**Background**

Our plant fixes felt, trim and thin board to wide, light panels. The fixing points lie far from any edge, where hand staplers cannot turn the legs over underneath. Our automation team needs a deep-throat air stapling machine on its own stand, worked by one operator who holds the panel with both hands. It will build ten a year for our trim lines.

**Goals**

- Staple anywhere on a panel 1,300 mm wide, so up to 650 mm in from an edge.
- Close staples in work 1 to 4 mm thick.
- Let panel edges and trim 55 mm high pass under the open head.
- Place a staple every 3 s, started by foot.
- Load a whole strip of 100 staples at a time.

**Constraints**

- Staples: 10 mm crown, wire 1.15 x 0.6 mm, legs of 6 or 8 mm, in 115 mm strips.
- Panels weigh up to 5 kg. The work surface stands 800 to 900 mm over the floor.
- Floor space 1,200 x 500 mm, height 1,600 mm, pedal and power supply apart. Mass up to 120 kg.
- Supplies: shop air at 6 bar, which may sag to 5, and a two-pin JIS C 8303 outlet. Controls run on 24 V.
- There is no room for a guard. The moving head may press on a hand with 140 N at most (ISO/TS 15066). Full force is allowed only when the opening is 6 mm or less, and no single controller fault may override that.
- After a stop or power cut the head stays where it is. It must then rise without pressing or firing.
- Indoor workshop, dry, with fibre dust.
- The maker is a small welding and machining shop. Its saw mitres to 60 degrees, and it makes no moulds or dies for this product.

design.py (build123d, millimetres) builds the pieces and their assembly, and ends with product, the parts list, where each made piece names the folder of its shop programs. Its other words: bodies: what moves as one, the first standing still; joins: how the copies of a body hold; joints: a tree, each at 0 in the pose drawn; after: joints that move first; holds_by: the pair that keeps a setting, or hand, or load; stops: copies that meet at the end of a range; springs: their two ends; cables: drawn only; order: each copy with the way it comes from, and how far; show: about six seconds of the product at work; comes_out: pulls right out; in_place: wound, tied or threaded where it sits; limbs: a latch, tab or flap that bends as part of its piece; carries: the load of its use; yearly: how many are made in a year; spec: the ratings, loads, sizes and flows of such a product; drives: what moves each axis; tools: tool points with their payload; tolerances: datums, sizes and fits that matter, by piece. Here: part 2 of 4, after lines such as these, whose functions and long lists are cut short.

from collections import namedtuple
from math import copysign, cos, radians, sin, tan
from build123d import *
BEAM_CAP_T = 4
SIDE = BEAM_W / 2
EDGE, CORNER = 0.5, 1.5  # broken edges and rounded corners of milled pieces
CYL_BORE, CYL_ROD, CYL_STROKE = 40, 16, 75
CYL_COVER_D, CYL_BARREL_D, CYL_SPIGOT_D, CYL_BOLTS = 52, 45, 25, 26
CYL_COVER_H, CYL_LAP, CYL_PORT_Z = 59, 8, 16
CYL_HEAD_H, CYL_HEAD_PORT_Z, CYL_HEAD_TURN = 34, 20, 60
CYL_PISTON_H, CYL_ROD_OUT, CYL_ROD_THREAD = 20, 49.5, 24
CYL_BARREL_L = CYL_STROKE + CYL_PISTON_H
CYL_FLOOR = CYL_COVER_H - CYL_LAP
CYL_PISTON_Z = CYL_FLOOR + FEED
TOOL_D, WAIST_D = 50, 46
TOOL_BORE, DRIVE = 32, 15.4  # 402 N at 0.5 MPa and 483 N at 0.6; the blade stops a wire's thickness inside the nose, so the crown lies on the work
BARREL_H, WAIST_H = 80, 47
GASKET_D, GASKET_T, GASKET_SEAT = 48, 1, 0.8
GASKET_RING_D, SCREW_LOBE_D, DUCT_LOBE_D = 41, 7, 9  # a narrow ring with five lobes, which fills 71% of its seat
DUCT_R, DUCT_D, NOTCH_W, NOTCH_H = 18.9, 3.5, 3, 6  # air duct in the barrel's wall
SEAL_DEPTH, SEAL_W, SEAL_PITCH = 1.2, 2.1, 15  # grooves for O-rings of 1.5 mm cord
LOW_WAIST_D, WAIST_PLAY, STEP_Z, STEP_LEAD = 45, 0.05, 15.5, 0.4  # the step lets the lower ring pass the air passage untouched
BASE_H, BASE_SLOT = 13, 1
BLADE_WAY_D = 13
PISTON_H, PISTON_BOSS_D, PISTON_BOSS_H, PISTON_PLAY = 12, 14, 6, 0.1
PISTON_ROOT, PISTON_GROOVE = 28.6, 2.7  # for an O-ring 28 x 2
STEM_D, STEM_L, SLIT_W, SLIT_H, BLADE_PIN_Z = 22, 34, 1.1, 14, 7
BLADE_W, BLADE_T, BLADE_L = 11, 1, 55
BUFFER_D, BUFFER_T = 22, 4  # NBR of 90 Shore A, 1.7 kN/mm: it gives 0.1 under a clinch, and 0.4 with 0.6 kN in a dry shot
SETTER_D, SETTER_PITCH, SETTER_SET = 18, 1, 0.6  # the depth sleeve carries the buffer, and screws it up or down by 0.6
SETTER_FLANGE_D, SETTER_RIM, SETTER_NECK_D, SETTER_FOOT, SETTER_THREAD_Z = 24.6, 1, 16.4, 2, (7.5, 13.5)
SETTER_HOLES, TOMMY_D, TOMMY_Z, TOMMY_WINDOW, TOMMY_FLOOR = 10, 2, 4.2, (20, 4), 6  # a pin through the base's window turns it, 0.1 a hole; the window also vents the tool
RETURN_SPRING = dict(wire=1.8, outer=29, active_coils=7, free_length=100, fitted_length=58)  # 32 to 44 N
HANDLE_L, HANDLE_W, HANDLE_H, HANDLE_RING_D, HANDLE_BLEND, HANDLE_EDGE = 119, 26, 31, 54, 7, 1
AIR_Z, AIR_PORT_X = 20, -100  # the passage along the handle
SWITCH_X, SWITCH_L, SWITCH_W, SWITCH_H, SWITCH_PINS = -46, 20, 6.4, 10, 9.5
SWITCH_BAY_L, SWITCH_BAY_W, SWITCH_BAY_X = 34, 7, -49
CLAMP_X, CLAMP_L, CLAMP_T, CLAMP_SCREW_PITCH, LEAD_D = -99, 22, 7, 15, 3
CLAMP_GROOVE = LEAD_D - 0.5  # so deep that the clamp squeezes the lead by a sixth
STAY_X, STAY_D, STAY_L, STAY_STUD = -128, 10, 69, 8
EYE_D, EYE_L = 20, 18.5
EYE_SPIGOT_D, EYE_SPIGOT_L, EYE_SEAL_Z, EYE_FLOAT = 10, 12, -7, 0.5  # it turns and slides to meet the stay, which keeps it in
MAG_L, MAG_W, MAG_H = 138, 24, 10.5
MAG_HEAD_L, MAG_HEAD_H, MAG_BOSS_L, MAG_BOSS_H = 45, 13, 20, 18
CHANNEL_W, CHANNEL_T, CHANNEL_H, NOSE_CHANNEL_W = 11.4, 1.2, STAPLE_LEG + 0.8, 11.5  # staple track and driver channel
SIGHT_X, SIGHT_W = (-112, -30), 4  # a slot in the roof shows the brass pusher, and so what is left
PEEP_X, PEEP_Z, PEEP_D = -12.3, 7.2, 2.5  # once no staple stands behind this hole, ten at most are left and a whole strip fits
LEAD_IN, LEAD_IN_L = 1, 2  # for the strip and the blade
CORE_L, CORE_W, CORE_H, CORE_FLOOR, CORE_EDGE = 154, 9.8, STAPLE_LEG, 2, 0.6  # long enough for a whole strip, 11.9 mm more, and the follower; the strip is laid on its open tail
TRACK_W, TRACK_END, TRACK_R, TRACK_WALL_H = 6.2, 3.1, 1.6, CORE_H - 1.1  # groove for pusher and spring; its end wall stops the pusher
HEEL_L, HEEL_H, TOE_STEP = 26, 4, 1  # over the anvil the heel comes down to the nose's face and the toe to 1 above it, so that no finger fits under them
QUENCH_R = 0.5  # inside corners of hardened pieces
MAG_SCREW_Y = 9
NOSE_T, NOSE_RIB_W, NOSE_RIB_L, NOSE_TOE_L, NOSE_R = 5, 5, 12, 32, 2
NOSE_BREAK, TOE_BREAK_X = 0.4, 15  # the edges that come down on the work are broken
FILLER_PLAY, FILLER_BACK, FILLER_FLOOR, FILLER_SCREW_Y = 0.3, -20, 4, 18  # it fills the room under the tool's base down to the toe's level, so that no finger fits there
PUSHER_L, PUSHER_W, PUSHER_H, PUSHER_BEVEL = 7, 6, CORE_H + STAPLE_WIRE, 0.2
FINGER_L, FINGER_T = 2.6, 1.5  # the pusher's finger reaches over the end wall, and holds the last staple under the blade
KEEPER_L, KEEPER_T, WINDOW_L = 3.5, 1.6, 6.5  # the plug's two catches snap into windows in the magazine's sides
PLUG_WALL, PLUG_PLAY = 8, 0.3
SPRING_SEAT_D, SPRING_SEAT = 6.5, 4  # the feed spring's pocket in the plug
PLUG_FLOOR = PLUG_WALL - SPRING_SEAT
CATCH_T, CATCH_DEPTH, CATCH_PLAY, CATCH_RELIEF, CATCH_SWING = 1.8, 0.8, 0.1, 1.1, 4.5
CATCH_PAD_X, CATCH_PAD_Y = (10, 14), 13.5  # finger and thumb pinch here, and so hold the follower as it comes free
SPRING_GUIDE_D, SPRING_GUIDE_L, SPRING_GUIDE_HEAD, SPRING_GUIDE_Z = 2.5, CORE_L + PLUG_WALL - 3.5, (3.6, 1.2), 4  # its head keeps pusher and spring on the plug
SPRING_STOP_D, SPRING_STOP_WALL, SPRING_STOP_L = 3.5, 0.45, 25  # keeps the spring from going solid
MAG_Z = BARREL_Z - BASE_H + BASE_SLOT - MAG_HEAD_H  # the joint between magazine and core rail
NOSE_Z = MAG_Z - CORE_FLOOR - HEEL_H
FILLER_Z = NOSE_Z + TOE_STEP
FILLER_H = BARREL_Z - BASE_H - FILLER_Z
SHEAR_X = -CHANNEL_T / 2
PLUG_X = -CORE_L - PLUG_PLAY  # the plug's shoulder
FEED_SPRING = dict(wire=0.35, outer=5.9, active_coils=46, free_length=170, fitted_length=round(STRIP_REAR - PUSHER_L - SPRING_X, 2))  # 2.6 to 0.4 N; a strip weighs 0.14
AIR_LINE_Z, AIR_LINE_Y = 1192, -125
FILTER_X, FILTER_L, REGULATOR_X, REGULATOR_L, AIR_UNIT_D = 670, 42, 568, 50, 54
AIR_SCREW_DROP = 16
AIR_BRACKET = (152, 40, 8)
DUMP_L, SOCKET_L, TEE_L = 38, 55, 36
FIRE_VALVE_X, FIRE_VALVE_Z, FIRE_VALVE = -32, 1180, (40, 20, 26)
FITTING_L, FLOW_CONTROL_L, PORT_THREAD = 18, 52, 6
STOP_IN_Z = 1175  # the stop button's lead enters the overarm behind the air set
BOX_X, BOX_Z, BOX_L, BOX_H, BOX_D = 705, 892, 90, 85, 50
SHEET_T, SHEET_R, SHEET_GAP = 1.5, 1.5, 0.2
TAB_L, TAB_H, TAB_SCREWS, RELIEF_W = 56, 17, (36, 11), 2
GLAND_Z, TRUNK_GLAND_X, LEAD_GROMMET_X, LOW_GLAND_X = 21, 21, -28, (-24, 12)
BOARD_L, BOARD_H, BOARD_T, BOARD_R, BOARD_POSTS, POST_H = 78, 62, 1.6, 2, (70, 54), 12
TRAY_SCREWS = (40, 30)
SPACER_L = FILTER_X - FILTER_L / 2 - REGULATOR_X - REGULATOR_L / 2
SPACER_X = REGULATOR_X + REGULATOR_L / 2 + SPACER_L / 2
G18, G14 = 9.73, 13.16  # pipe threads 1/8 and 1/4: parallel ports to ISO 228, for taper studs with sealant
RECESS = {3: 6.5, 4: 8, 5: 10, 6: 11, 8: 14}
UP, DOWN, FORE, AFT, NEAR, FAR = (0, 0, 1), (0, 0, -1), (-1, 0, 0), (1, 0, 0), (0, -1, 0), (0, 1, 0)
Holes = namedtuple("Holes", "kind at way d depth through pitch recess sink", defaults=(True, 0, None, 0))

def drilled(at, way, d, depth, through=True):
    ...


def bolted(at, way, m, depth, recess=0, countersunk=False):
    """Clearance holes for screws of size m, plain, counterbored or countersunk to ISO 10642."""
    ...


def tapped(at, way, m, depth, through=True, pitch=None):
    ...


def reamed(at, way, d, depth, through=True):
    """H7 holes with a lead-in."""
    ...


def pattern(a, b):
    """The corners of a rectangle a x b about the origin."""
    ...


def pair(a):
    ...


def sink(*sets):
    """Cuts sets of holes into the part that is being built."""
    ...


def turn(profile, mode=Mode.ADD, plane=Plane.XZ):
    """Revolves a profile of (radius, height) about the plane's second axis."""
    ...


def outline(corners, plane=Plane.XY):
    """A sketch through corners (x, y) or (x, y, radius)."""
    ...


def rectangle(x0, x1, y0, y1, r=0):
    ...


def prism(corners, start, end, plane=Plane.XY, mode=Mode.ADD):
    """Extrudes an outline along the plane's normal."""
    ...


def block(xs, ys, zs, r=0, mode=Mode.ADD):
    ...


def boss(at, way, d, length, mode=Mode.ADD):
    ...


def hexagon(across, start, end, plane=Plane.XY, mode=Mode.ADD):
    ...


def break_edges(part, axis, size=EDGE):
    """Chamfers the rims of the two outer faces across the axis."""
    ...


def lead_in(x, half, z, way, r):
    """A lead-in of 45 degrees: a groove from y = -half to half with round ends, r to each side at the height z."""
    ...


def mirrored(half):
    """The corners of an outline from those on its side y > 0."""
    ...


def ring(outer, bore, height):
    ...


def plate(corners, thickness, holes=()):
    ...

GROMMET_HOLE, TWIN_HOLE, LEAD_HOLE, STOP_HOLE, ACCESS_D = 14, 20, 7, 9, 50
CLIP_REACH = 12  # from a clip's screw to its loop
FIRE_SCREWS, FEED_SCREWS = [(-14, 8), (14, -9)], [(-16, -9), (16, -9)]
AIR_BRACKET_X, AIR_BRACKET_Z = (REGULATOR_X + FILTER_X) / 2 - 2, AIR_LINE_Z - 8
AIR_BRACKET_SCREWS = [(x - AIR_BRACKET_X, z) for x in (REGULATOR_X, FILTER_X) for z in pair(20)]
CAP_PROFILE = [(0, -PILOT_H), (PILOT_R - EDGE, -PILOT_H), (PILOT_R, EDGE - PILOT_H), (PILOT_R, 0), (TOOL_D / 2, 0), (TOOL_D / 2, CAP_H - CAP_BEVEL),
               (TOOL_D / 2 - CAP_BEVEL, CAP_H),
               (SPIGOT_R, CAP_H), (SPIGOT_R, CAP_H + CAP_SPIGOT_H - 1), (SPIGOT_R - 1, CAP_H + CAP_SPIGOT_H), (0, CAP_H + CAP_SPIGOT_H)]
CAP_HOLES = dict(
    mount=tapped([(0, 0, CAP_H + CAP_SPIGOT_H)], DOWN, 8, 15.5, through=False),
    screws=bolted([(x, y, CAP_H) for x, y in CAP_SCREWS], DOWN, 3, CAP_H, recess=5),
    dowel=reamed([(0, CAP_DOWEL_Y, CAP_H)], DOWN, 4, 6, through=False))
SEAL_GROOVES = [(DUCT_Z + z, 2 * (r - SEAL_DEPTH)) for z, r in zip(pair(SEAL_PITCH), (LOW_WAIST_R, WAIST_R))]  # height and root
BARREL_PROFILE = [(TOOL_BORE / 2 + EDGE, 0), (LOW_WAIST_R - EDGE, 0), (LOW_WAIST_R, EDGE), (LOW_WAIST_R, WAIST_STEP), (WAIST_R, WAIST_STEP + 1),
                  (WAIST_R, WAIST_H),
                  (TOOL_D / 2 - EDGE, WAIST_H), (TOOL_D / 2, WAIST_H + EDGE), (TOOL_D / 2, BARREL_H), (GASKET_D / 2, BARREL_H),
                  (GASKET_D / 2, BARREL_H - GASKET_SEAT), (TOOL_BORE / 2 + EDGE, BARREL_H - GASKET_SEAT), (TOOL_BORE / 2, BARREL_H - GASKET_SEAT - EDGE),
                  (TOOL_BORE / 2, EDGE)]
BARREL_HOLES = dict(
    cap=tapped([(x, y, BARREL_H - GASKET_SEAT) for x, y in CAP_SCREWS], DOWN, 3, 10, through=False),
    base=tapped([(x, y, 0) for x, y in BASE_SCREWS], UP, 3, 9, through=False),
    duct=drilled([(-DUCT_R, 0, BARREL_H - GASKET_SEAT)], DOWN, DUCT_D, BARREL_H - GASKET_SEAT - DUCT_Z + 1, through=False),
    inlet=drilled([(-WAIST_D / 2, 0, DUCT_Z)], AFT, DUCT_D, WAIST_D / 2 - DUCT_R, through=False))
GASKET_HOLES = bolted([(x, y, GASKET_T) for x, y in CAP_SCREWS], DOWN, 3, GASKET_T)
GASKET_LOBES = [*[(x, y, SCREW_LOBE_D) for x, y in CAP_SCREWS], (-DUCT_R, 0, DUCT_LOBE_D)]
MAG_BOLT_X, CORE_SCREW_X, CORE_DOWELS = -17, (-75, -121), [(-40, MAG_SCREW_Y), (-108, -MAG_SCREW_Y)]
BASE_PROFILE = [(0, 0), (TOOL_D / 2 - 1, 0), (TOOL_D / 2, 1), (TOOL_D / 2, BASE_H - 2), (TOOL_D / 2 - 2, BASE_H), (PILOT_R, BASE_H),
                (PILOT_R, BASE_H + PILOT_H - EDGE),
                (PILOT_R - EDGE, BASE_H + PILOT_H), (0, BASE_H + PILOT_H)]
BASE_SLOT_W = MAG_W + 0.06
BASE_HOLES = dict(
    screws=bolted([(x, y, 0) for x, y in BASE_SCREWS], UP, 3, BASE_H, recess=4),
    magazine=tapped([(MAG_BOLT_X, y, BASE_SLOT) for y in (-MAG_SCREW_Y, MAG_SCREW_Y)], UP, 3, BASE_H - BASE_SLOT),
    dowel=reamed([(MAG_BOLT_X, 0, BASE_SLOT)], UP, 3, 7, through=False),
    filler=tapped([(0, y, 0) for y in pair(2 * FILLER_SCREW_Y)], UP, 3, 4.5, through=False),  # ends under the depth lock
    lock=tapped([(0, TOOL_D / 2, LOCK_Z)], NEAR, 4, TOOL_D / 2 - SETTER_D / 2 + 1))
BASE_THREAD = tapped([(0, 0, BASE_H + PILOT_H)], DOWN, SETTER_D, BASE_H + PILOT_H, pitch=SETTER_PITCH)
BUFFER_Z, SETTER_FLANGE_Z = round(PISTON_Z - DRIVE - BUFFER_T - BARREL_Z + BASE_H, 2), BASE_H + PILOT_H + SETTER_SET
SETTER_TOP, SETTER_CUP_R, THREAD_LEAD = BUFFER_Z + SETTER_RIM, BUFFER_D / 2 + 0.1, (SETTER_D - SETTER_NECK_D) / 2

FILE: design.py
SETTER_PROFILE = [(BLADE_WAY_D / 2, SETTER_FOOT), (SETTER_NECK_D / 2, SETTER_FOOT), (SETTER_NECK_D / 2, SETTER_THREAD_Z[0] - THREAD_LEAD),
                  *[(SETTER_D / 2, z) for z in SETTER_THREAD_Z], (SETTER_NECK_D / 2, SETTER_THREAD_Z[1]), (SETTER_NECK_D / 2, SETTER_FLANGE_Z),
                  (SETTER_FLANGE_D / 2, SETTER_FLANGE_Z), (SETTER_FLANGE_D / 2, SETTER_TOP), (SETTER_CUP_R, SETTER_TOP), (SETTER_CUP_R, BUFFER_Z),
                  (BLADE_WAY_D / 2, BUFFER_Z)]
TOMMY_HOLES = [drilled([(SETTER_NECK_D / 2 * cos(a), SETTER_NECK_D / 2 * sin(a), TOMMY_Z)], (-cos(a), -sin(a), 0), TOMMY_D, SETTER_NECK_D - BLADE_WAY_D)
               for a in (radians(360 * k / SETTER_HOLES) for k in range(SETTER_HOLES))]
PISTON_R = (TOOL_BORE - PISTON_PLAY) / 2
PISTON_TOP = STEM_L + PISTON_H + PISTON_BOSS_H
PISTON_PROFILE = [(0, 0), (STEM_D / 2 - EDGE, 0), (STEM_D / 2, EDGE), (STEM_D / 2, STEM_L), (PISTON_R - EDGE, STEM_L), (PISTON_R, STEM_L + EDGE),
                  (PISTON_R, STEM_L + PISTON_H - EDGE),
                  (PISTON_R - EDGE, STEM_L + PISTON_H), (PISTON_BOSS_D / 2, STEM_L + PISTON_H), (PISTON_BOSS_D / 2, PISTON_TOP), (0, PISTON_TOP)]
PISTON_SEAL_Z = STEM_L + PISTON_H / 2
PISTON_PIN = Holes("ream", [(-STEM_D / 2, 0, BLADE_PIN_Z)], AFT, 3, STEM_D)
BLADE_OUTLINE = rectangle(*pair(BLADE_W), 0, BLADE_L)
BLADE_HOLE = drilled([(0, BLADE_L - SLIT_H + BLADE_PIN_Z, BLADE_T)], DOWN, 3.2, BLADE_T)
SWITCH_PIN_D, SWITCH_PIN_Z = 2.5, SWITCH_H / 2
HANDLE_HOLES = dict(
    barrel=Holes("seat", [(0, 0, HANDLE_H)], DOWN, WAIST_D, HANDLE_H - STEP_Z, False, sink=WAIST_D + 1.2),
    step=Holes("seat", [(0, 0, STEP_Z)], DOWN, LOW_WAIST_D, STEP_Z, sink=LOW_WAIST_D + 2 * STEP_LEAD),
    passage=drilled([(-HANDLE_L, 0, AIR_Z)], AFT, 8.5, HANDLE_L - WAIST_D / 2 + 1),
    eye=reamed([(-HANDLE_L, 0, AIR_Z)], AFT, EYE_SPIGOT_D, EYE_SPIGOT_L, through=False),
    port=tapped([(AIR_PORT_X, HANDLE_W / 2, AIR_Z)], NEAR, G18, HANDLE_W / 2 - 3),
    set_screw=tapped([(0, HANDLE_RING_D / 2, 6)], NEAR, 4, (HANDLE_RING_D - LOW_WAIST_D) / 2 + 1),
    switch=Holes("ream", [(SWITCH_X + x, HANDLE_W / 2, SWITCH_PIN_Z) for x in pair(SWITCH_PINS)], NEAR, SWITCH_PIN_D, HANDLE_W),
    clamp=tapped([(CLAMP_X, y, 0) for y in pair(CLAMP_SCREW_PITCH)], UP, 3, 7, through=False))
SWITCH_BAY = rectangle(*[SWITCH_BAY_X + x for x in pair(SWITCH_BAY_L)], *pair(SWITCH_BAY_W), 2.2)
CLAMP_OUTLINE = rectangle(*pair(CLAMP_L), *pair(HANDLE_W), 3)
CLAMP_HOLES = bolted([(0, y, 0) for y in pair(CLAMP_SCREW_PITCH)], UP, 3, CLAMP_T, recess=3)
EYE_R = (EYE_SPIGOT_D - 0.05) / 2
EYE_ROOT = EYE_SPIGOT_D - 2 * SEAL_DEPTH
EYE_PROFILE = [(0, -EYE_SPIGOT_L), (EYE_R - EDGE, -EYE_SPIGOT_L), (EYE_R, EDGE - EYE_SPIGOT_L), (EYE_R, 0), (EYE_D / 2, 0), (EYE_D / 2, EYE_L - 1),
               (EYE_D / 2 - 1, EYE_L), (0, EYE_L)]
EYE_Z = -STAY_X - HANDLE_L - EYE_FLOAT
EYE_HOLES = dict(
    stay=Holes("ream", [(EYE_D / 2, 0, EYE_Z)], FORE, STAY_D, EYE_D),
    set_screw=tapped([(0, 0, EYE_L)], DOWN, 4, EYE_L - EYE_Z - STAY_D / 2 + 1))
STAY_R = (STAY_D - 0.04) / 2
STAY_PROFILE = [(0, -STAY_STUD), (2.3, -STAY_STUD), (3, 0.7 - STAY_STUD), (3, -2), (2.3, -2), (2.3, 0), (STAY_R, 0), (STAY_R, STAY_L - 1), (STAY_R - 1, STAY_L),
                (0, STAY_L)]
STAY_HOLE = drilled([(0, STAY_D / 2, STAY_L - 6)], NEAR, 3, STAY_D)  # for a tommy bar
MAG_PLAN = rectangle(-MAG_L, SHEAR_X, *pair(MAG_W))
KEEPER_Y = MAG_W / 2 - KEEPER_T
WINDOW_X = (KEEPER_L - MAG_L, KEEPER_L + WINDOW_L - MAG_L)
TRACK_FUNNEL = mirrored([(WINDOW_X[1] + k * LEAD_IN_L, CHANNEL_W / 2 + (1 - k) * LEAD_IN) for k in (-2.5, 3.5)])
ROOF_LEAD = (-MAG_L - EDGE, CHANNEL_W / 2 + LEAD_IN, CHANNEL_H, UP, LEAD_IN + EDGE)
BLADE_LEAD_Y, BLADE_LEAD_R = (NOSE_CHANNEL_W - CHANNEL_T) / 2, CHANNEL_T / 2 + LEAD_IN
NOSE_SCREW_Z, NOSE_DOWEL_Z = 4.5, 10
MAG_HOLES = dict(
    base=bolted([(MAG_BOLT_X, y, 0) for y in (-MAG_SCREW_Y, MAG_SCREW_Y)], UP, 3, MAG_HEAD_H),
    core=tapped([(CORE_SCREW_X[0], y, 0) for y in (-MAG_SCREW_Y, MAG_SCREW_Y)], UP, 3, MAG_H),
    core_rear=tapped([(CORE_SCREW_X[1], y, 0) for y in (-MAG_SCREW_Y, MAG_SCREW_Y)], UP, 3, 8, through=False),
    dowels=reamed([(x, y, 0) for x, y in CORE_DOWELS], UP, 2, 6, through=False),
    stay=tapped([(STAY_X, 0, MAG_BOSS_H)], DOWN, 6, MAG_BOSS_H - CHANNEL_H),
    base_dowel=reamed([(MAG_BOLT_X, 0, MAG_HEAD_H)], DOWN, 3, MAG_HEAD_H - CHANNEL_H),
    peep=drilled([(PEEP_X, MAG_W / 2, PEEP_Z)], NEAR, PEEP_D, (MAG_W - CHANNEL_W) / 2),
    nose=tapped([(SHEAR_X, y, NOSE_SCREW_Z) for y in (-MAG_SCREW_Y, MAG_SCREW_Y)], FORE, 3, 8.5, through=False),
    nose_dowels=reamed([(SHEAR_X, y, NOSE_DOWEL_Z) for y in (-MAG_SCREW_Y, MAG_SCREW_Y)], FORE, 3, 7, through=False))
CORE_PLAN = rectangle(-CORE_L, SHEAR_X, *pair(MAG_W))
CORE_RIB = mirrored([(-CORE_L, CORE_W / 2 - LEAD_IN), (LEAD_IN_L - CORE_L, CORE_W / 2), (SHEAR_X, CORE_W / 2)])
CORE_GROOVE = rectangle(-CORE_L - TRACK_W, -TRACK_END, *pair(TRACK_W), TRACK_R)
HEEL_NOTCHES = [rectangle(*[MAG_BOLT_X + x for x in pair(RECESS[3])], *sorted((side * (MAG_SCREW_Y - RECESS[3] / 2), side * MAG_W)), RECESS[3] / 2 - 0.2)
                for side in (-1, 1)]  # for the screws' heads
CORE_HOLES = dict(
    base=bolted([(MAG_BOLT_X, y, -CORE_FLOOR) for y in (-MAG_SCREW_Y, MAG_SCREW_Y)], UP, 3, CORE_FLOOR),
    screws=bolted([(CORE_SCREW_X[0], y, -CORE_FLOOR) for y in (-MAG_SCREW_Y, MAG_SCREW_Y)], UP, 3, CORE_FLOOR),
    rear=bolted([(CORE_SCREW_X[1], y, -CORE_FLOOR) for y in (-MAG_SCREW_Y, MAG_SCREW_Y)], UP, 3, CORE_FLOOR),
    dowels=Holes("ream", [(*CORE_DOWELS[0], -CORE_FLOOR)], UP, 2, CORE_FLOOR))
CORE_SLOT_L, CORE_SLOT_W = 3, 2.04  # the front dowel places the rail; the rear one only clocks it, in a slot
CORE_SLOT = rectangle(*[CORE_DOWELS[1][0] + x for x in pair(CORE_SLOT_L)], *[CORE_DOWELS[1][1] + y for y in pair(CORE_SLOT_W)], 1)
NOSE_H = MAG_HEAD_H + CORE_FLOOR + HEEL_H
NOSE_PLAN = [(SHEAR_X, -MAG_W / 2), (SHEAR_X + NOSE_T, -MAG_W / 2, 1), (SHEAR_X + NOSE_T, -NOSE_RIB_W / 2, 3.1), (NOSE_TOE_L, -NOSE_RIB_W / 2, NOSE_R),
             (NOSE_TOE_L, NOSE_RIB_W / 2, NOSE_R),
             (SHEAR_X + NOSE_T, NOSE_RIB_W / 2, 3.1), (SHEAR_X + NOSE_T, MAG_W / 2, 1), (SHEAR_X, MAG_W / 2)]
NOSE_TOE_Z = (TOE_STEP, 15)
NOSE_HOLES = dict(
    screws=bolted([(SHEAR_X + NOSE_T, y, MAG_Z - NOSE_Z + NOSE_SCREW_Z) for y in (-MAG_SCREW_Y, MAG_SCREW_Y)], FORE, 3, NOSE_T),
    dowels=reamed([(SHEAR_X, y, MAG_Z - NOSE_Z + NOSE_DOWEL_Z) for y in (-MAG_SCREW_Y, MAG_SCREW_Y)], AFT, 3, NOSE_T))
FILLER_BAY = rectangle(-TOOL_D, SHEAR_X + NOSE_T + 3.1, *pair(MAG_W + 2 * FILLER_PLAY), 2)  # for magazine, nose and the nose's screws
FILLER_SLOT_W = NOSE_RIB_W + 2 * FILLER_PLAY
FILLER_HOLES = bolted([(0, y, 0) for y in pair(2 * FILLER_SCREW_Y)], UP, 3, FILLER_H, recess=FILLER_H - FILLER_FLOOR)
PUSHER_OUTLINE = mirrored([(-PUSHER_L, PUSHER_W / 2), (0, PUSHER_W / 2, EDGE)])
PUSHER_BODY = mirrored([(-PUSHER_L, PUSHER_W / 2), (-FINGER_L - 1.1, PUSHER_W / 2), (-FINGER_L, TRACK_W / 2 - TRACK_R)])  # it clears the groove's round corners
PUSHER_HOLES = dict(
    head=drilled([(-FINGER_L, 0, SPRING_GUIDE_Z)], FORE, SPRING_GUIDE_HEAD[0] + 0.3, 2.5, through=False),
    guide=drilled([(-PUSHER_L, 0, SPRING_GUIDE_Z)], AFT, SPRING_GUIDE_D + 0.2, PUSHER_L - FINGER_L - 2.5))
CATCH_Y, BARB_X = KEEPER_Y - CATCH_PLAY, WINDOW_X[0] - PLUG_X  # a catch's outer face, and the face of its barb
CATCH_L = BARB_X + WINDOW_L - 1
PLUG_OUTLINE = mirrored([
    (-PLUG_WALL, CATCH_Y, 3),
    (CATCH_PAD_X[0] - 1, CATCH_Y, CATCH_RELIEF), *[(x, CATCH_PAD_Y, EDGE) for x in CATCH_PAD_X], (CATCH_PAD_X[1] + 1, CATCH_Y, CATCH_RELIEF),
    (BARB_X - 2 * CATCH_RELIEF, CATCH_Y), *[(BARB_X - k * CATCH_RELIEF, CATCH_Y - CATCH_RELIEF, CATCH_RELIEF - 0.05) for k in (2, 0)],
    (BARB_X, KEEPER_Y + CATCH_DEPTH), (BARB_X + 1, KEEPER_Y + CATCH_DEPTH), (CATCH_L, CATCH_Y - CATCH_DEPTH),  # a lead-in of 20 degrees
    (CATCH_L, CATCH_Y - CATCH_RELIEF - CATCH_T, EDGE), (CATCH_PAD_X[1] + 2, CATCH_Y - CATCH_RELIEF - CATCH_T),
    (CATCH_PAD_X[1] - 1, CATCH_Y - CATCH_T, 3), (0, CATCH_Y - CATCH_T, CATCH_RELIEF)])
PLUG_THREAD = tapped([(-PLUG_WALL, 0, SPRING_GUIDE_Z)], AFT, SPRING_GUIDE_D, PLUG_FLOOR)


def groove(z, width, root, outer):
    turn([(root / 2, z - width / 2), (outer / 2, z - width / 2), (outer / 2, z + width / 2), (root / 2, z + width / 2)], Mode.SUBTRACT)


def make_tool_cap():
    with BuildPart() as part:
        turn(CAP_PROFILE)
        sink(*CAP_HOLES.values())
    return part.part


def make_cap_gasket():
    with BuildPart() as part:
        with BuildSketch():
            Circle(GASKET_RING_D / 2)
            for x, y, d in GASKET_LOBES:
                with Locations((x, y)):
                    Circle(d / 2)
            Circle(TOOL_BORE / 2, mode=Mode.SUBTRACT)
        extrude(amount=GASKET_T)
        sink(GASKET_HOLES)
    return part.part


def make_tool_barrel():
    with BuildPart() as part:
        turn(BARREL_PROFILE)
        for z, root in SEAL_GROOVES:
            groove(z, SEAL_W, root, TOOL_D)
        block((-DUCT_R, 0), pair(NOTCH_W), (BARREL_H - NOTCH_H, BARREL_H), mode=Mode.SUBTRACT)
        sink(*BARREL_HOLES.values())
    return part.part


def make_tool_base():
    with BuildPart() as part:
        turn(BASE_PROFILE)
        block(pair(TOOL_D), pair(BASE_SLOT_W), (0, BASE_SLOT), mode=Mode.SUBTRACT)
        with BuildSketch(Plane.YZ.offset(TOMMY_FLOOR)):
            with Locations((0, TOMMY_Z)):
                SlotOverall(*TOMMY_WINDOW)
        extrude(amount=TOOL_D / 2, mode=Mode.SUBTRACT)
        sink(BASE_THREAD, *BASE_HOLES.values())
    return part.part


def make_tool_piston():
    with BuildPart() as part:
        turn(PISTON_PROFILE)
        groove(PISTON_SEAL_Z, PISTON_GROOVE, PISTON_ROOT, TOOL_BORE)
        block(pair(SLIT_W), pair(STEM_D), (0, SLIT_H), mode=Mode.SUBTRACT)
        sink(PISTON_PIN)
    return part.part


def make_driver_blade():
    return plate(BLADE_OUTLINE, BLADE_T, [BLADE_HOLE])


def make_depth_sleeve():
    with BuildPart() as part:
        turn(SETTER_PROFILE)
        sink(*TOMMY_HOLES)
    return part.part


def make_piston_buffer():
    return ring(BUFFER_D, BLADE_WAY_D, BUFFER_T)


def make_return_spring():
    return ring(RETURN_SPRING["outer"], RETURN_SPRING["outer"] - 2 * RETURN_SPRING["wire"], RETURN_SPRING["fitted_length"])


def make_feed_spring():
    return ring(FEED_SPRING["outer"], FEED_SPRING["outer"] - 2 * FEED_SPRING["wire"], FEED_SPRING["fitted_length"])


def make_handle():
    with BuildPart() as part:
        with BuildSketch() as plan:
            Circle(HANDLE_RING_D / 2)
            Rectangle(HANDLE_L, HANDLE_W, align=(Align.MAX, Align.CENTER))
            fillet(plan.vertices().filter_by(lambda v: -HANDLE_L < v.X < 0 and abs(abs(v.Y) - HANDLE_W / 2) < 0.01), HANDLE_BLEND)
            fillet(plan.vertices().group_by(Axis.X)[0], CORNER)
        extrude(amount=HANDLE_H)
        break_edges(part, Axis.Z, HANDLE_EDGE)
        prism(SWITCH_BAY, 0, SWITCH_H, mode=Mode.SUBTRACT)
        sink(*HANDLE_HOLES.values())
    return part.part


def make_lead_clamp():
    with BuildPart() as part:
        prism(CLAMP_OUTLINE, 0, CLAMP_T)
        break_edges(part, Axis.Z)
        block(pair(CLAMP_L), pair(LEAD_D), (CLAMP_T - CLAMP_GROOVE, CLAMP_T), mode=Mode.SUBTRACT)
        sink(CLAMP_HOLES)
    return part.part


def make_eye_plug():
    with BuildPart() as part:
        turn(EYE_PROFILE)
        groove(EYE_SEAL_Z, SEAL_W, EYE_ROOT, EYE_D)
        sink(*EYE_HOLES.values())
    return part.part


def make_stay():
    with BuildPart() as part:
        turn(STAY_PROFILE)
        sink(STAY_HOLE)
    return part.part


def make_magazine():
    with BuildPart() as part:
        prism(MAG_PLAN, 0, MAG_H)
        block((-MAG_HEAD_L, SHEAR_X), pair(MAG_W), (0, MAG_HEAD_H))
        block((-MAG_L, MAG_BOSS_L - MAG_L), pair(MAG_W), (0, MAG_BOSS_H))
        block((-MAG_L, 0), pair(CHANNEL_W), (0, CHANNEL_H), mode=Mode.SUBTRACT)
        block((-MAG_L, WINDOW_X[0]), (-KEEPER_Y, KEEPER_Y), (0, CHANNEL_H), mode=Mode.SUBTRACT)
        block(WINDOW_X, pair(MAG_W), (0, CHANNEL_H), mode=Mode.SUBTRACT)
        prism(TRACK_FUNNEL, 0, CHANNEL_H, mode=Mode.SUBTRACT)
        with BuildSketch():
            with Locations((sum(SIGHT_X) / 2, 0)):
                SlotCenterToCenter(SIGHT_X[1] - SIGHT_X[0], SIGHT_W)
        extrude(amount=MAG_HEAD_H, mode=Mode.SUBTRACT)
        lead_in(*ROOF_LEAD)
        lead_in(0, BLADE_LEAD_Y, MAG_HEAD_H, DOWN, BLADE_LEAD_R)
        sink(*MAG_HOLES.values())
    return part.part


def make_core_rail():
    with BuildPart() as part:
        prism(CORE_PLAN, -CORE_FLOOR, 0)
        prism(CORE_RIB, 0, CORE_H)
        fillet(part.edges().filter_by(lambda e: abs(e.center().Z) < 0.01 and abs(e.center().Y) < CORE_W / 2 + 0.01 and -CORE_L < e.center().X < SHEAR_X - 1),
               QUENCH_R)
        chamfer(part.edges().group_by(Axis.Z)[-1].filter_by(lambda e: -CORE_L < e.center().X < SHEAR_X - 1), CORE_EDGE)
        block((SHEAR_X - HEEL_L, SHEAR_X), pair(MAG_W), (-CORE_FLOOR - HEEL_H, 0))
        fillet(part.edges().filter_by(Axis.Y).sort_by_distance((SHEAR_X - HEEL_L, 0, -CORE_FLOOR))[0], QUENCH_R)
        for notch in HEEL_NOTCHES:
            prism(notch, -CORE_FLOOR - HEEL_H, -CORE_FLOOR, mode=Mode.SUBTRACT)
        prism(CORE_GROOVE, 0, CORE_H, mode=Mode.SUBTRACT)
        block((-TRACK_END - TRACK_W, 0), pair(TRACK_W), (TRACK_WALL_H, CORE_H), mode=Mode.SUBTRACT)
        sink(*CORE_HOLES.values())
        prism(CORE_SLOT, -CORE_FLOOR, 0, mode=Mode.SUBTRACT)
    return part.part


def make_nose():
    with BuildPart() as toe_edges:
        block((TOE_BREAK_X, NOSE_TOE_L + 1), pair(MAG_W), (0, TOE_STEP + NOSE_BREAK))
        toe = rectangle(NOSE_RIB_L - NOSE_T, NOSE_TOE_L, *pair(NOSE_RIB_W), NOSE_R)
        extrude(outline(toe, Plane.XY.offset(TOE_STEP + NOSE_BREAK)), TOE_STEP, dir=DOWN, taper=45, mode=Mode.SUBTRACT)
    with BuildPart() as part:
        prism(NOSE_PLAN, 0, NOSE_H)
        chamfer(part.edges().group_by(Axis.Z)[0].filter_by(lambda e: e.center().X > SHEAR_X + 0.01), NOSE_BREAK)
        for zs in ((-1, NOSE_TOE_Z[0]), (NOSE_TOE_Z[1], NOSE_H + 1)):
            prism(rectangle(NOSE_RIB_L, NOSE_TOE_L + 1, *zs, QUENCH_R), *pair(MAG_W), Plane.XZ, Mode.SUBTRACT)
        add(toe_edges, mode=Mode.SUBTRACT)
        block(pair(CHANNEL_T), pair(NOSE_CHANNEL_W), (0, NOSE_H), mode=Mode.SUBTRACT)
        lead_in(0, BLADE_LEAD_Y, NOSE_H, DOWN, BLADE_LEAD_R)
        sink(*NOSE_HOLES.values())
    return part.part


def make_base_filler():
    with BuildPart() as part:
        boss((0, 0, 0), UP, TOOL_D, FILLER_H)
        break_edges(part, Axis.Z)
        prism(FILLER_BAY, 0, FILLER_H, mode=Mode.SUBTRACT)
        block((0, NOSE_RIB_L + 2), pair(FILLER_SLOT_W), (0, FILLER_H), 2, mode=Mode.SUBTRACT)
        block((NOSE_RIB_L, TOOL_D), pair(FILLER_SLOT_W), (0, NOSE_TOE_Z[1] - TOE_STEP + 0.5), mode=Mode.SUBTRACT)  # a bridge over the toe joins the halves
        block((-TOOL_D, FILLER_BACK), pair(2 * TOOL_D), (0, FILLER_H), mode=Mode.SUBTRACT)
        block((-TOOL_D, PEEP_X + PEEP_D), (0, TOOL_D), (MAG_Z + PEEP_Z - PEEP_D - FILLER_Z, FILLER_H), mode=Mode.SUBTRACT)  # keeps the peep hole in view
        sink(FILLER_HOLES)
    return part.part


def make_pusher():
    with BuildPart() as part:
        prism(PUSHER_BODY, 0, PUSHER_H - FINGER_T)
        prism(PUSHER_OUTLINE, PUSHER_H - FINGER_T, PUSHER_H)
        chamfer(part.edges().group_by(Axis.Z)[-1], PUSHER_BEVEL)
        sink(*PUSHER_HOLES.values())
    return part.part


def make_spring_guide():
    with BuildPart() as part:
        boss((0, 0, 0), UP, SPRING_GUIDE_D, SPRING_GUIDE_L)
        boss((0, 0, SPRING_GUIDE_L), DOWN, *SPRING_GUIDE_HEAD)
    return part.part


def make_spring_stop():
    return ring(SPRING_STOP_D, SPRING_STOP_D - 2 * SPRING_STOP_WALL, SPRING_STOP_L)


def make_magazine_plug():
    with BuildPart() as part:
        prism(PLUG_OUTLINE, 0, PUSHER_H)
        boss((0, 0, SPRING_GUIDE_Z), FORE, SPRING_SEAT_D, SPRING_SEAT, Mode.SUBTRACT)
        sink(PLUG_THREAD)
    return part.part


# ================================================================ air set bracket and control box
UNIT_SCREWS = {x: [x + s for s in pair(length - 12)] for x, length in ((REGULATOR_X, REGULATOR_L), (FILTER_X, FILTER_L))}
AIR_BRACKET_OUTLINE = rectangle(*pair(AIR_BRACKET[0]), *pair(AIR_BRACKET[1]), 3)

AIR_BRACKET_NOTCH = rectangle(*[SPACER_X - AIR_BRACKET_X + x for x in pair(16)], -AIR_BRACKET[1], STOP_IN_Z + 8 - AIR_BRACKET_Z, 4)  # for the stop button's lead
AIR_BRACKET_HOLES = dict(
    frame=bolted([(x, y, AIR_BRACKET[2]) for x, y in AIR_BRACKET_SCREWS], DOWN, 4, AIR_BRACKET[2], countersunk=True),
    units=tapped([(x - AIR_BRACKET_X, AIR_LINE_Z - AIR_SCREW_DROP - AIR_BRACKET_Z, AIR_BRACKET[2]) for xs in UNIT_SCREWS.values() for x in xs], DOWN, 4,
                 AIR_BRACKET[2]))
TRAY_L, TRAY_D = BOX_L - 2 * (SHEET_T + SHEET_GAP), BOX_D - SHEET_T - SHEET_GAP
RELIEF_DEPTH = SHEET_T + SHEET_R + 1
CLINCH_HOLE, GLAND_HOLE = 4.2, 12.5
TRAY_HOLES = dict(
    column=bolted([(x, y, SHEET_T) for x, y in pattern(*TRAY_SCREWS)], DOWN, 4, SHEET_T),
    posts=drilled([(x, y, SHEET_T) for x, y in pattern(*BOARD_POSTS)], DOWN, CLINCH_HOLE, SHEET_T),
    trunk=drilled([(TRUNK_GLAND_X, BOX_H / 2, GLAND_Z)], NEAR, GLAND_HOLE, SHEET_T),
    lead=drilled([(LEAD_GROMMET_X, BOX_H / 2, GLAND_Z)], NEAR, STOP_HOLE, SHEET_T),
    low=drilled([(x, -BOX_H / 2, GLAND_Z) for x in LOW_GLAND_X], FAR, GLAND_HOLE, SHEET_T),
    cover_fore=drilled([(-TRAY_L / 2, y, TAB_SCREWS[1]) for y in pair(TAB_SCREWS[0])], AFT, CLINCH_HOLE, SHEET_T),
    cover_aft=drilled([(TRAY_L / 2, y, TAB_SCREWS[1]) for y in pair(TAB_SCREWS[0])], FORE, CLINCH_HOLE, SHEET_T))
COVER_HOLES = dict(
    fore=bolted([(-BOX_L / 2, y, TAB_SCREWS[1]) for y in pair(TAB_SCREWS[0])], AFT, 3, SHEET_T),
    aft=bolted([(BOX_L / 2, y, TAB_SCREWS[1]) for y in pair(TAB_SCREWS[0])], FORE, 3, SHEET_T))
COVER_GAP, TRAY_CORNER = 1, 2
BOARD_OUTLINE = rectangle(*pair(BOARD_L), *pair(BOARD_H), BOARD_R)
BOARD_HOLES = drilled([(x, y, BOARD_T) for x, y in pattern(*BOARD_POSTS)], DOWN, 3.2, BOARD_T)
SOCKET_Y = 22  # the mouths of the four keyed sockets face the glands


def channel(width, floor, rim):
    """The section of a bent U, from the outside of its floor to its rims."""
    w, inner, outer = width / 2, floor + (SHEET_T if rim > floor else -SHEET_T), SHEET_R + SHEET_T
    return [(-w, rim), (-w, floor, outer), (w, floor, outer), (w, rim), (w - SHEET_T, rim), (w - SHEET_T, inner, SHEET_R), (SHEET_T - w, inner, SHEET_R),
            (SHEET_T - w, rim)]


def make_air_bracket():
    with BuildPart() as part:
        prism(AIR_BRACKET_OUTLINE, 0, AIR_BRACKET[2])
        prism(AIR_BRACKET_NOTCH, 0, AIR_BRACKET[2], mode=Mode.SUBTRACT)
        sink(*AIR_BRACKET_HOLES.values())
    return part.part


def make_box_tray():
    with BuildPart() as part:
        prism(channel(BOX_H, 0, TRAY_D), *pair(TRAY_L), Plane.YZ)
        fillet(part.edges().filter_by(Axis.Y).group_by(Axis.Z)[-1], TRAY_CORNER)
        for xs in ((-TRAY_L / 2, RELIEF_DEPTH - TRAY_L / 2), (TRAY_L / 2 - RELIEF_DEPTH, TRAY_L / 2)):
            block(xs, pair(TAB_L + 2 * RELIEF_W), (0, SHEET_T), mode=Mode.SUBTRACT)
        prism(channel(TRAY_L, 0, TAB_H), *pair(TAB_L), Plane.XZ)
        sink(*TRAY_HOLES.values())
    return part.part


def make_box_cover():
    with BuildPart() as part:
        prism(channel(BOX_L, BOX_D, COVER_GAP), *pair(BOX_H), Plane.XZ)
        sink(*COVER_HOLES.values())
    return part.part


def make_board():
    return plate(BOARD_OUTLINE, BOARD_T, [BOARD_HOLES])


# ================================================================ standard parts
ACROSS_FLATS = {6: 10, 8: 13, 10: 16, 12: 18}


def shank(d, length):
    lead = min(0.12 * d, 0.6)
    return [(0, -length), (d / 2 - lead, -length), (d / 2, lead - length)]


def make_cap_screw(d, length):
    """ISO 4762."""
    r = {3: 5.5, 4: 7, 5: 8.5, 6: 10, 8: 13}[d] / 2
    with BuildPart() as part:
        turn([*shank(d, length), (d / 2, 0), (r, 0), (r, 0.9 * d), (0.9 * r, d), (0, d)])
        hexagon({3: 2.5, 4: 3, 5: 4, 6: 5, 8: 6}[d], 0.45 * d, d, mode=Mode.SUBTRACT)
    return part.part


def make_button_screw(d, length):
    """ISO 7380."""
    r, k = 0.95 * d, 0.55 * d
    with BuildPart() as part:
        turn([*shank(d, length), (d / 2, 0), (r, 0), (r, 0.15 * k), (0.8 * r, 0.6 * k), (0.45 * r, k), (0, k)])
        hexagon({3: 2, 4: 2.5}[d], 0.4 * k, k, mode=Mode.SUBTRACT)
    return part.part


def make_flat_screw(d, length):
    """ISO 10642."""
    with BuildPart() as part:
        turn([*shank(d, length), (d / 2, -0.62 * d), (1.12 * d, 0), (0, 0)])
        hexagon(0.625 * d, -0.44 * d, 0, mode=Mode.SUBTRACT)
    return part.part


def make_set_screw(d, length):
    """ISO 4026."""
    with BuildPart() as part:
        turn([*shank(d, length), (d / 2, 0), (0, 0)])
        hexagon(d / 2, -2, 0, mode=Mode.SUBTRACT)
    return part.part


def hex_head(across, height):
    hexagon(across, 0, height)
    r, lead = across / 2, 0.06 * across
    turn([(0, 0), (r - 0.05, 0), (1.16 * r, lead), (1.16 * r, height - lead), (r - 0.05, height), (0, height)], Mode.INTERSECT)


def make_hex_bolt(d, length):
    """ISO 4017."""
    with BuildPart() as part:
        hex_head(ACROSS_FLATS[d], {6: 4, 10: 6.4}[d])
        turn([*shank(d, length), (d / 2, 0), (0, 0)])
    return part.part


def make_nut(d, height):
    """ISO 4032 and ISO 4035."""
    with BuildPart() as part:
        hex_head(ACROSS_FLATS[d], height)
        boss((0, 0, 0), UP, d, height, Mode.SUBTRACT)
    return part.part


def make_lock_nut():
    """ISO 7040 M10."""
    with BuildPart() as part:
        add(make_nut(10, 8.4))
        turn([(5, 8.4), (7.5, 8.4), (6.4, 11.4), (5, 11.4)])
    return part.part


def make_clinch_nut():
    with BuildPart() as part:
        turn([(1.5, -0.9), (CLINCH_HOLE / 2, -0.9), (CLINCH_HOLE / 2, 0), (3.15, 0), (3.15, 1.5), (1.5, 1.5)])
    return part.part


def make_dowel(d, length):
    """ISO 2338."""
    with BuildPart() as part:
        boss((0, 0, 0), UP, d, length)
        break_edges(part, Axis.Z, d / 10)
    return part.part


def make_o_ring(bore, cord):
    with BuildPart() as part:
        Torus((bore + cord) / 2, cord / 2)
    return part.part


def make_leveller():
    with BuildPart() as part:
        turn([(0, 0), (45, 0), (45, 6), (24, 6), (12, 14), (0, 14)])
        sink(bolted([(0, 35, 6)], DOWN, 8, 6))  # for a floor anchor
        hexagon(14, 14, 22)
        boss((0, 0, 22), UP, 12, 58)
    return part.part


def make_gland(cable):
    """M12 x 1.5."""
    with BuildPart() as part:
        hexagon(15, 0, 3.5)
        turn([(0, -8), (6, -8), (6, 5.5), (8.3, 5.5), (8.3, 16), (7.9, 18), (6, 22), (0, 22)])
        boss((0, 0, -8), UP, cable, 30, Mode.SUBTRACT)
    return part.part


GROMMET_LIP = 1.5


def make_grommet(hole, bore, wall):
    r, lip = hole / 2, GROMMET_LIP
    with BuildPart() as part:
        turn([(bore / 2, lip), (r + 1, lip), (r + lip, 0), (r, 0), (r, -wall), (r + lip, -wall), (r + 1, -wall - lip), (bore / 2, -wall - lip)])
    return part.part


def make_cord_grip():
    with BuildPart() as part:
        add(make_grommet(TWIN_HOLE, CABLE_D, BEAM_CAP_T))
        with BuildSketch(Plane.XY.offset(GROMMET_LIP)):
            SlotCenterToCenter(CABLE_D + 0.2, CABLE_D + 0.2)
        extrude(amount=-BEAM_CAP_T - 2 * GROMMET_LIP, mode=Mode.SUBTRACT)
    return part.part


CLIP_T, CLIP_W = 1, 10


def make_clip(d, lines=1):
    """A nylon P-clip for lines side by side: its screw at the origin, its loop toward +x."""
    with BuildPart() as part:
        with BuildSketch(Plane.XZ):
            with Locations((-CLIP_W / 2, 0)):
                Rectangle(CLIP_REACH + CLIP_W / 2, 2 * CLIP_T, align=(Align.MIN, Align.MIN))
            with Locations((CLIP_REACH + (lines - 1) * d / 2, CLIP_T + d / 2)):
                for grow, mode in ((CLIP_T, Mode.ADD), (0.1, Mode.SUBTRACT)):
                    if lines > 1:
                        SlotCenterToCenter((lines - 1) * d, d + 2 * grow, mode=mode)
                    else:
                        Circle(d / 2 + grow, mode=mode)
        extrude(amount=CLIP_W / 2, both=True)
        sink(bolted([(0, 0, 2 * CLIP_T)], DOWN, 4, 2 * CLIP_T))
    return part.part


def make_cable_tie(d, tail):
    """A tie on a stand-off foot: its screw at the origin, its loop toward +x; tail is where its free end lies."""
    with BuildPart() as part:
        block((-CLIP_W / 2, CLIP_REACH + 2), pair(CLIP_W), (0, 2 * CLIP_T), 1)
        block([CLIP_REACH + x for x in pair(4)], pair(4.8), (0, GLAND_Z))
        block((CLIP_REACH, CLIP_REACH + d / 2 + 6), pair(4.8), [GLAND_Z + z for z in pair(6)])
        prism([(CLIP_REACH + d / 2 + x, y) for x, y in ((5, -2.4), tail, (tail[0] + 2, tail[1] + 3.5), (6, 2.4))], *[GLAND_Z + z for z in pair(1.2)])
        for grow, mode in ((1.2, Mode.ADD), (0.1, Mode.SUBTRACT)):
            boss((CLIP_REACH, -2.4, GLAND_Z), FAR, d + 2 * grow, 4.8, mode)
        sink(bolted([(0, 0, 2 * CLIP_T)], DOWN, 4, 2 * CLIP_T))
    return part.part


def make_hose_tie(tail=0):
    """A tie on a stand-off foot, round the hose and the lead that lies under it: its screw at the origin, its loop toward +x."""
    lead_z = GLAND_Z - LEAD_OFF
    with BuildPart() as part:
        block((-CLIP_W / 2, CLIP_REACH + 2), pair(CLIP_W), (0, 2 * CLIP_T), 1)
        block([CLIP_REACH + x for x in pair(4)], pair(4.8), (0, lead_z))
        block([CLIP_REACH + x for x in pair(5)], pair(4.8), (GLAND_Z, GLAND_Z + HOSE_D / 2 + 4))
        if tail:
            block([CLIP_REACH + x for x in pair(1.2)], pair(4.8), (GLAND_Z, GLAND_Z + HOSE_D / 2 + 4 + tail))
        for grow, mode in ((1.2, Mode.ADD), (0.1, Mode.SUBTRACT)):
            for d, z in ((HOSE_D, GLAND_Z), (LEAD_D, lead_z)):
                boss((CLIP_REACH, -2.4, z), FAR, d + 2 * grow, 4.8, mode)
        sink(bolted([(0, 0, 2 * CLIP_T)], DOWN, 4, 2 * CLIP_T))
    return part.part


# ================================================================ feed cylinder, a bought unit
CYL_FLAT = CYL_COVER_D / 2 - 2
CYL_SPIGOT_H, CYL_GALLERY_D, CYL_BUSH_D = 6, 22, 20
ROD_COVER_HOLES = dict(
    bolts=tapped([(x, y, 0) for x, y in pattern(CYL_BOLTS, CYL_BOLTS)], UP, 6, 14),
    port=tapped([(CYL_FLAT, 0, CYL_PORT_Z)], FORE, G18, 8))
HEAD_COVER_PORT = tapped([(CYL_FLAT, 0, CYL_HEAD_PORT_Z)], FORE, G18, 8)
PISTON_STUD_D = 10


def cover_port(z):
    boss((CYL_FLAT, 0, z), AFT, 16, 4, Mode.SUBTRACT)
    boss((0, 0, z), AFT, 6, CYL_FLAT, Mode.SUBTRACT)


def make_rod_cover():
    r, spigot, seat = CYL_COVER_D / 2, CYL_SPIGOT_D / 2 - 0.02, CYL_BARREL_D / 2
    with BuildPart() as part:
        turn([(CYL_ROD / 2 + 0.3, -CYL_SPIGOT_H), (spigot - EDGE, -CYL_SPIGOT_H), (spigot, EDGE - CYL_SPIGOT_H), (spigot, 0), (r, 0), (r, CYL_COVER_H - 11),
              (r + 1, CYL_COVER_H - 10), (r + 1, CYL_COVER_H - 1), (r, CYL_COVER_H),
              (seat, CYL_COVER_H), (seat, CYL_FLOOR), (CYL_GALLERY_D / 2, CYL_FLOOR), (CYL_GALLERY_D / 2, 12), (CYL_BUSH_D / 2, 12), (CYL_BUSH_D / 2, 0),
              (CYL_ROD / 2 + 0.3, 0)])
        groove(-CYL_SPIGOT_H / 2, 3.2, CYL_ROD, CYL_ROD + 4)
        groove(CYL_FLOOR + CYL_LAP / 2, 2, CYL_BARREL_D, CYL_BARREL_D + 2.4)
        cover_port(CYL_PORT_Z)
        sink(*ROD_COVER_HOLES.values())
    return part.part


def make_head_cover():
    r, seat = CYL_COVER_D / 2, CYL_BARREL_D / 2
    with BuildPart() as part:
        turn([(seat, 0), (r - 1, 0), (r, 1), (r, CYL_HEAD_H - 2), (r - 2, CYL_HEAD_H), (0, CYL_HEAD_H), (0, CYL_HEAD_PORT_Z + 4), (9, CYL_HEAD_PORT_Z + 4),
              (9, CYL_LAP), (seat, CYL_LAP)])
        groove(CYL_LAP / 2, 2, CYL_BARREL_D, CYL_BARREL_D + 2.4)
        cover_port(CYL_HEAD_PORT_Z)
        sink(HEAD_COVER_PORT)
    return part.part


def make_cylinder_barrel():
    return ring(CYL_BARREL_D, CYL_BORE, CYL_BARREL_L)


def make_rod_bush():
    return ring(CYL_BUSH_D, CYL_ROD + 0.06, 12)


def make_piston_rod():
    shoulder = CYL_ROD_OUT + CYL_PISTON_Z
    with BuildPart() as part:
        turn([(0, 0), (5, 0), (6, 1), (6, CYL_ROD_THREAD), (CYL_ROD / 2, CYL_ROD_THREAD), (CYL_ROD / 2, shoulder), (PISTON_STUD_D / 2, shoulder),
              (PISTON_STUD_D / 2, shoulder + CYL_PISTON_H), (0, shoulder + CYL_PISTON_H)])
    return part.part


PISTON_RINGS = dict(seal=(4, 4.4, 34), wear=(10, 4, 37), magnet=(16, 4, 32))  # height, width and root of each groove


def make_cylinder_piston():
    with BuildPart() as part:
        add(ring(CYL_BORE - 0.6, PISTON_STUD_D, CYL_PISTON_H))
        for z, width, root in PISTON_RINGS.values():
            groove(z, width, root, CYL_BORE)
    return part.part


def make_piston_ring(name, outer):
    _, width, root = PISTON_RINGS[name]
    return ring(outer, root, width)


REED_OUT, REED_W, REED_L, REED_LEAD_Z = CYL_BARREL_D / 2 + 8, 8, 16, 5.5
BAND_T, BAND_W = 0.5, 6


def make_reed_switch():
    with BuildPart() as part:
        block((CYL_BORE / 2, REED_OUT), pair(REED_W), pair(REED_L), 1)
        Cylinder(CYL_BARREL_D / 2, REED_L, mode=Mode.SUBTRACT)
    return part.part


def make_switch_band():
    with BuildPart() as part:
        with BuildSketch():
            for grow, mode in ((BAND_T, Mode.ADD), (0, Mode.SUBTRACT)):
                Circle(CYL_BARREL_D / 2 + grow, mode=mode)
                add(outline(rectangle(0, REED_OUT + grow, *pair(REED_W + 2 * grow), 1 + grow)), mode=mode)
        extrude(amount=BAND_W / 2, both=True)
    return part.part


# ================================================================ air units, bought
UNIT_BACK = -SIDE - AIR_BRACKET[2] - AIR_LINE_Y
QUARTER_THREAD = 9


def unit_ports(length):
    return [tapped([(-length / 2, 0, 0)], AFT, G14, QUARTER_THREAD + 2), tapped([(length / 2, 0, 0)], FORE, G14, QUARTER_THREAD + 2)]


def unit_screws(x):
    return bolted([(s - x, UNIT_BACK - AIR_UNIT_D, -AIR_SCREW_DROP) for s in UNIT_SCREWS[x]], FAR, 4, AIR_UNIT_D, recess=4.5)


def unit_body(x, length, zs):
    block(pair(length), (UNIT_BACK - AIR_UNIT_D, UNIT_BACK), zs, 2)
    sink(*unit_ports(length), unit_screws(x), drilled([(-length / 2, 0, 0)], AFT, 7, length))


def make_filter():
    with BuildPart() as part:
        unit_body(FILTER_X, FILTER_L, (-22, 11))
        turn([(0, 11), (19, 11), (16, 14), (0, 14)])
        turn([(0, -22), (21, -22), (21, -62), (18, -68), (7, -71), (6, -79), (0, -79)])
        with Locations((0, 0, -46)):
            with PolarLocations(21, 8, 22.5):
                Box(3, 6, 26, mode=Mode.SUBTRACT)
    return part.part


GAUGE_PORT = tapped([(0, UNIT_BACK - AIR_UNIT_D, 5)], FAR, G18, 8)


def make_regulator():
    with BuildPart() as part:
        unit_body(REGULATOR_X, REGULATOR_L, (-26, 20))
        turn([(0, 20), (22, 20), (18, 27), (0, 27)])
        turn([(0, -26), (23, -26), (23, -36), (17, -38), (17, -42), (22, -42), (22, -68), (19, -72), (0, -72)])
        with Locations((0, 0, -58)):
            with PolarLocations(22.5, 12):
                Cylinder(2, 28, mode=Mode.SUBTRACT)
        sink(GAUGE_PORT)
    return part.part


def make_gauge():
    with BuildPart() as part:
        turn([(0, -PORT_THREAD), (G18 / 2, -PORT_THREAD), (G18 / 2, 0), (15, 0), (15, 11), (13.5, 11), (13.5, 9), (0, 9)])
    return part.part


def make_mist_separator():
    """The middle unit of the modular set. Its two clamps draw the flat port faces of filter and regulator against its own, so the set's length is fixed."""
    with BuildPart() as part:
        hexagon(24, *pair(SPACER_L), Plane.YZ)
        for xs in ((-SPACER_L / 2, 7 - SPACER_L / 2), (SPACER_L / 2 - 7, SPACER_L / 2)):
            prism(rectangle(*pair(30), *pair(30), 6), *xs, Plane.YZ)
        block(pair(28), (-19, 13), (-22, 17), 3)
        turn([(0, -22), (12.5, -22), (12.5, -54), (8, -60), (0, -60)])
        sink(drilled([(-SPACER_L / 2, 0, 0)], AFT, 7, SPACER_L))
    return part.part


PRESSURE_SWITCH_D, PRESSURE_SWITCH_H = 20, 38


def make_pressure_switch():
    with BuildPart() as part:
        turn([(0, -PORT_THREAD), (G18 / 2, -PORT_THREAD), (G18 / 2, 0), (6.5, 0), (6.5, 8), (PRESSURE_SWITCH_D / 2, 8), (PRESSURE_SWITCH_D / 2, PRESSURE_SWITCH_H - 2),
              (PRESSURE_SWITCH_D / 2 - 2, PRESSURE_SWITCH_H), (0, PRESSURE_SWITCH_H)])
        hexagon(14, 0, 8)
    return part.part


def inline(profile, thread, bore, across=0):
    """A fitting along +z with a male thread under z = 0, a hexagon and a passage right through."""
    length = QUARTER_THREAD if thread == G14 else PORT_THREAD
    turn([(0, -length), (thread / 2, -length), (thread / 2, 0), *profile, (0, profile[-1][1])])
    if across:
        hexagon(across, 0, 6)
    boss((0, 0, -length), UP, bore, length + profile[-1][1], Mode.SUBTRACT)


def outlet(length):
    return tapped([(0, 0, length)], DOWN, G14, QUARTER_THREAD + 2)


def make_inlet_plug():
    with BuildPart() as part:
        inline([(8, 0), (8, 6), (11, 6), (11, 17), (7, 18), (7, 44), (5.5, 46), (5.5, 50), (7, 52), (7, 60), (5.5, 62), (5.5, 66)], G14, 7, 22)
    return part.part


def make_dump_valve():
    with BuildPart() as part:
        inline([(9, 0), (9, 9), (13, 9), (13, 14), (11.5, 16), (11.5, 24), (13, 26), (13, 31), (9, 31), (9, DUMP_L)], G14, 7, 19)
        sink(outlet(DUMP_L))
    return part.part


def make_outlet_nipple():
    with BuildPart() as part:
        inline([(8, 0), (8, SOCKET_L - 1), (7.5, SOCKET_L)], G14, 7, 17)
        sink(outlet(SOCKET_L))
    return part.part


TEE_BRANCH = 24


def make_tee():
    with BuildPart() as part:
        inline([(7, 0), (7, TEE_L - 3), (5.5, TEE_L - 3), (5.5, TEE_L - 1.5), (7, TEE_L - 1.5), (7, TEE_L)], G14, 6, 17)
        boss((0, 3.2, TEE_L / 2), FAR, 12, TEE_BRANCH - 3.2)
        branch = [(0, TEE_BRANCH, TEE_L / 2)]
        sink(drilled([(0, 0, TEE_L)], DOWN, 8, 10), drilled(branch, NEAR, 5, TEE_BRANCH), drilled(branch, NEAR, 8, 10))
    return part.part


def make_fitting(tube, choke=None):
    r = tube / 2 + 2.8
    with BuildPart() as part:
        inline([(r, 0), (r, FITTING_L - 3), (r - 1.5, FITTING_L - 3), (r - 1.5, FITTING_L - 1.5), (r, FITTING_L - 1.5), (r, FITTING_L)], G18,
               choke or tube - 2.5, tube + 6)
        sink(drilled([(0, 0, FITTING_L)], DOWN, tube, 11))
    return part.part


ELBOW_H, ELBOW_L = 14, 22


def make_elbow():
    with BuildPart() as part:
        turn([(0, -PORT_THREAD), (G18 / 2, -PORT_THREAD), (G18 / 2, 0), (6, 0), (6, ELBOW_H + 5), (4, ELBOW_H + 7), (0, ELBOW_H + 7)])
        hexagon(13, 0, 5)
        boss((0, 0, ELBOW_H), FORE, 13.5, ELBOW_L)
        sink(drilled([(0, 0, -PORT_THREAD)], UP, 6, PORT_THREAD + ELBOW_H + 3.5), drilled([(-ELBOW_L, 0, ELBOW_H)], AFT, 5.5, ELBOW_L),
             drilled([(-ELBOW_L, 0, ELBOW_H)], AFT, 8, 11))
    return part.part


def make_flow_control():
    with BuildPart() as part:
        inline([(5.5, 0), (5.5, 12), (7.5, 13), (7.5, 26), (5.5, 28), (5.5, FLOW_CONTROL_L - 3), (4.5, FLOW_CONTROL_L - 3), (4.5, FLOW_CONTROL_L)], G18, 4, 12)
        boss((-5, 0, 19), FORE, 7, 6)
        boss((-11, 0, 19), FORE, 10, 5)
        sink(drilled([(0, 0, FLOW_CONTROL_L)], DOWN, 6, 11))
    return part.part


def make_silencer():
    with BuildPart() as part:
        turn([(0, -PORT_THREAD), (G18 / 2, -PORT_THREAD), (G18 / 2, 0), (6.5, 0), (6.5, 16), (5.5, 18), (0, 18)])
        hexagon(14, 0, 4)
    return part.part


FIRE_COIL_L = 73
FIRE_VALVE_HOLES = dict(
    inlet=tapped([(FIRE_VALVE[0] / 2, -FIRE_VALVE[1] / 2, 0)], FORE, G18, 7),
    outlet=tapped([(-4, -FIRE_VALVE[1] / 2, -FIRE_VALVE[2] / 2)], UP, G18, 7),
    exhaust=tapped([(6, -FIRE_VALVE[1] / 2, FIRE_VALVE[2] / 2)], DOWN, G18, 7),
    screws=bolted([(x, -FIRE_VALVE[1], z) for x, z in FIRE_SCREWS], FAR, 3, FIRE_VALVE[1]))


def make_fire_valve():
    length, depth, height = FIRE_VALVE
    with BuildPart() as part:
        block(pair(length), (-depth, 0), pair(height), 1)
        prism(rectangle(2 - depth, -2, *pair(16), 3), -length / 2 - FIRE_COIL_L, -length / 2, Plane.YZ)
        sink(*FIRE_VALVE_HOLES.values(), *[FIRE_VALVE_HOLES[port]._replace(d=5, depth=deep) for port, deep in (("inlet", 28), ("outlet", 13), ("exhaust", 13))])
    return part.part


FEED_COIL_L, HOLD_COIL = 50, (24, 16, 28)
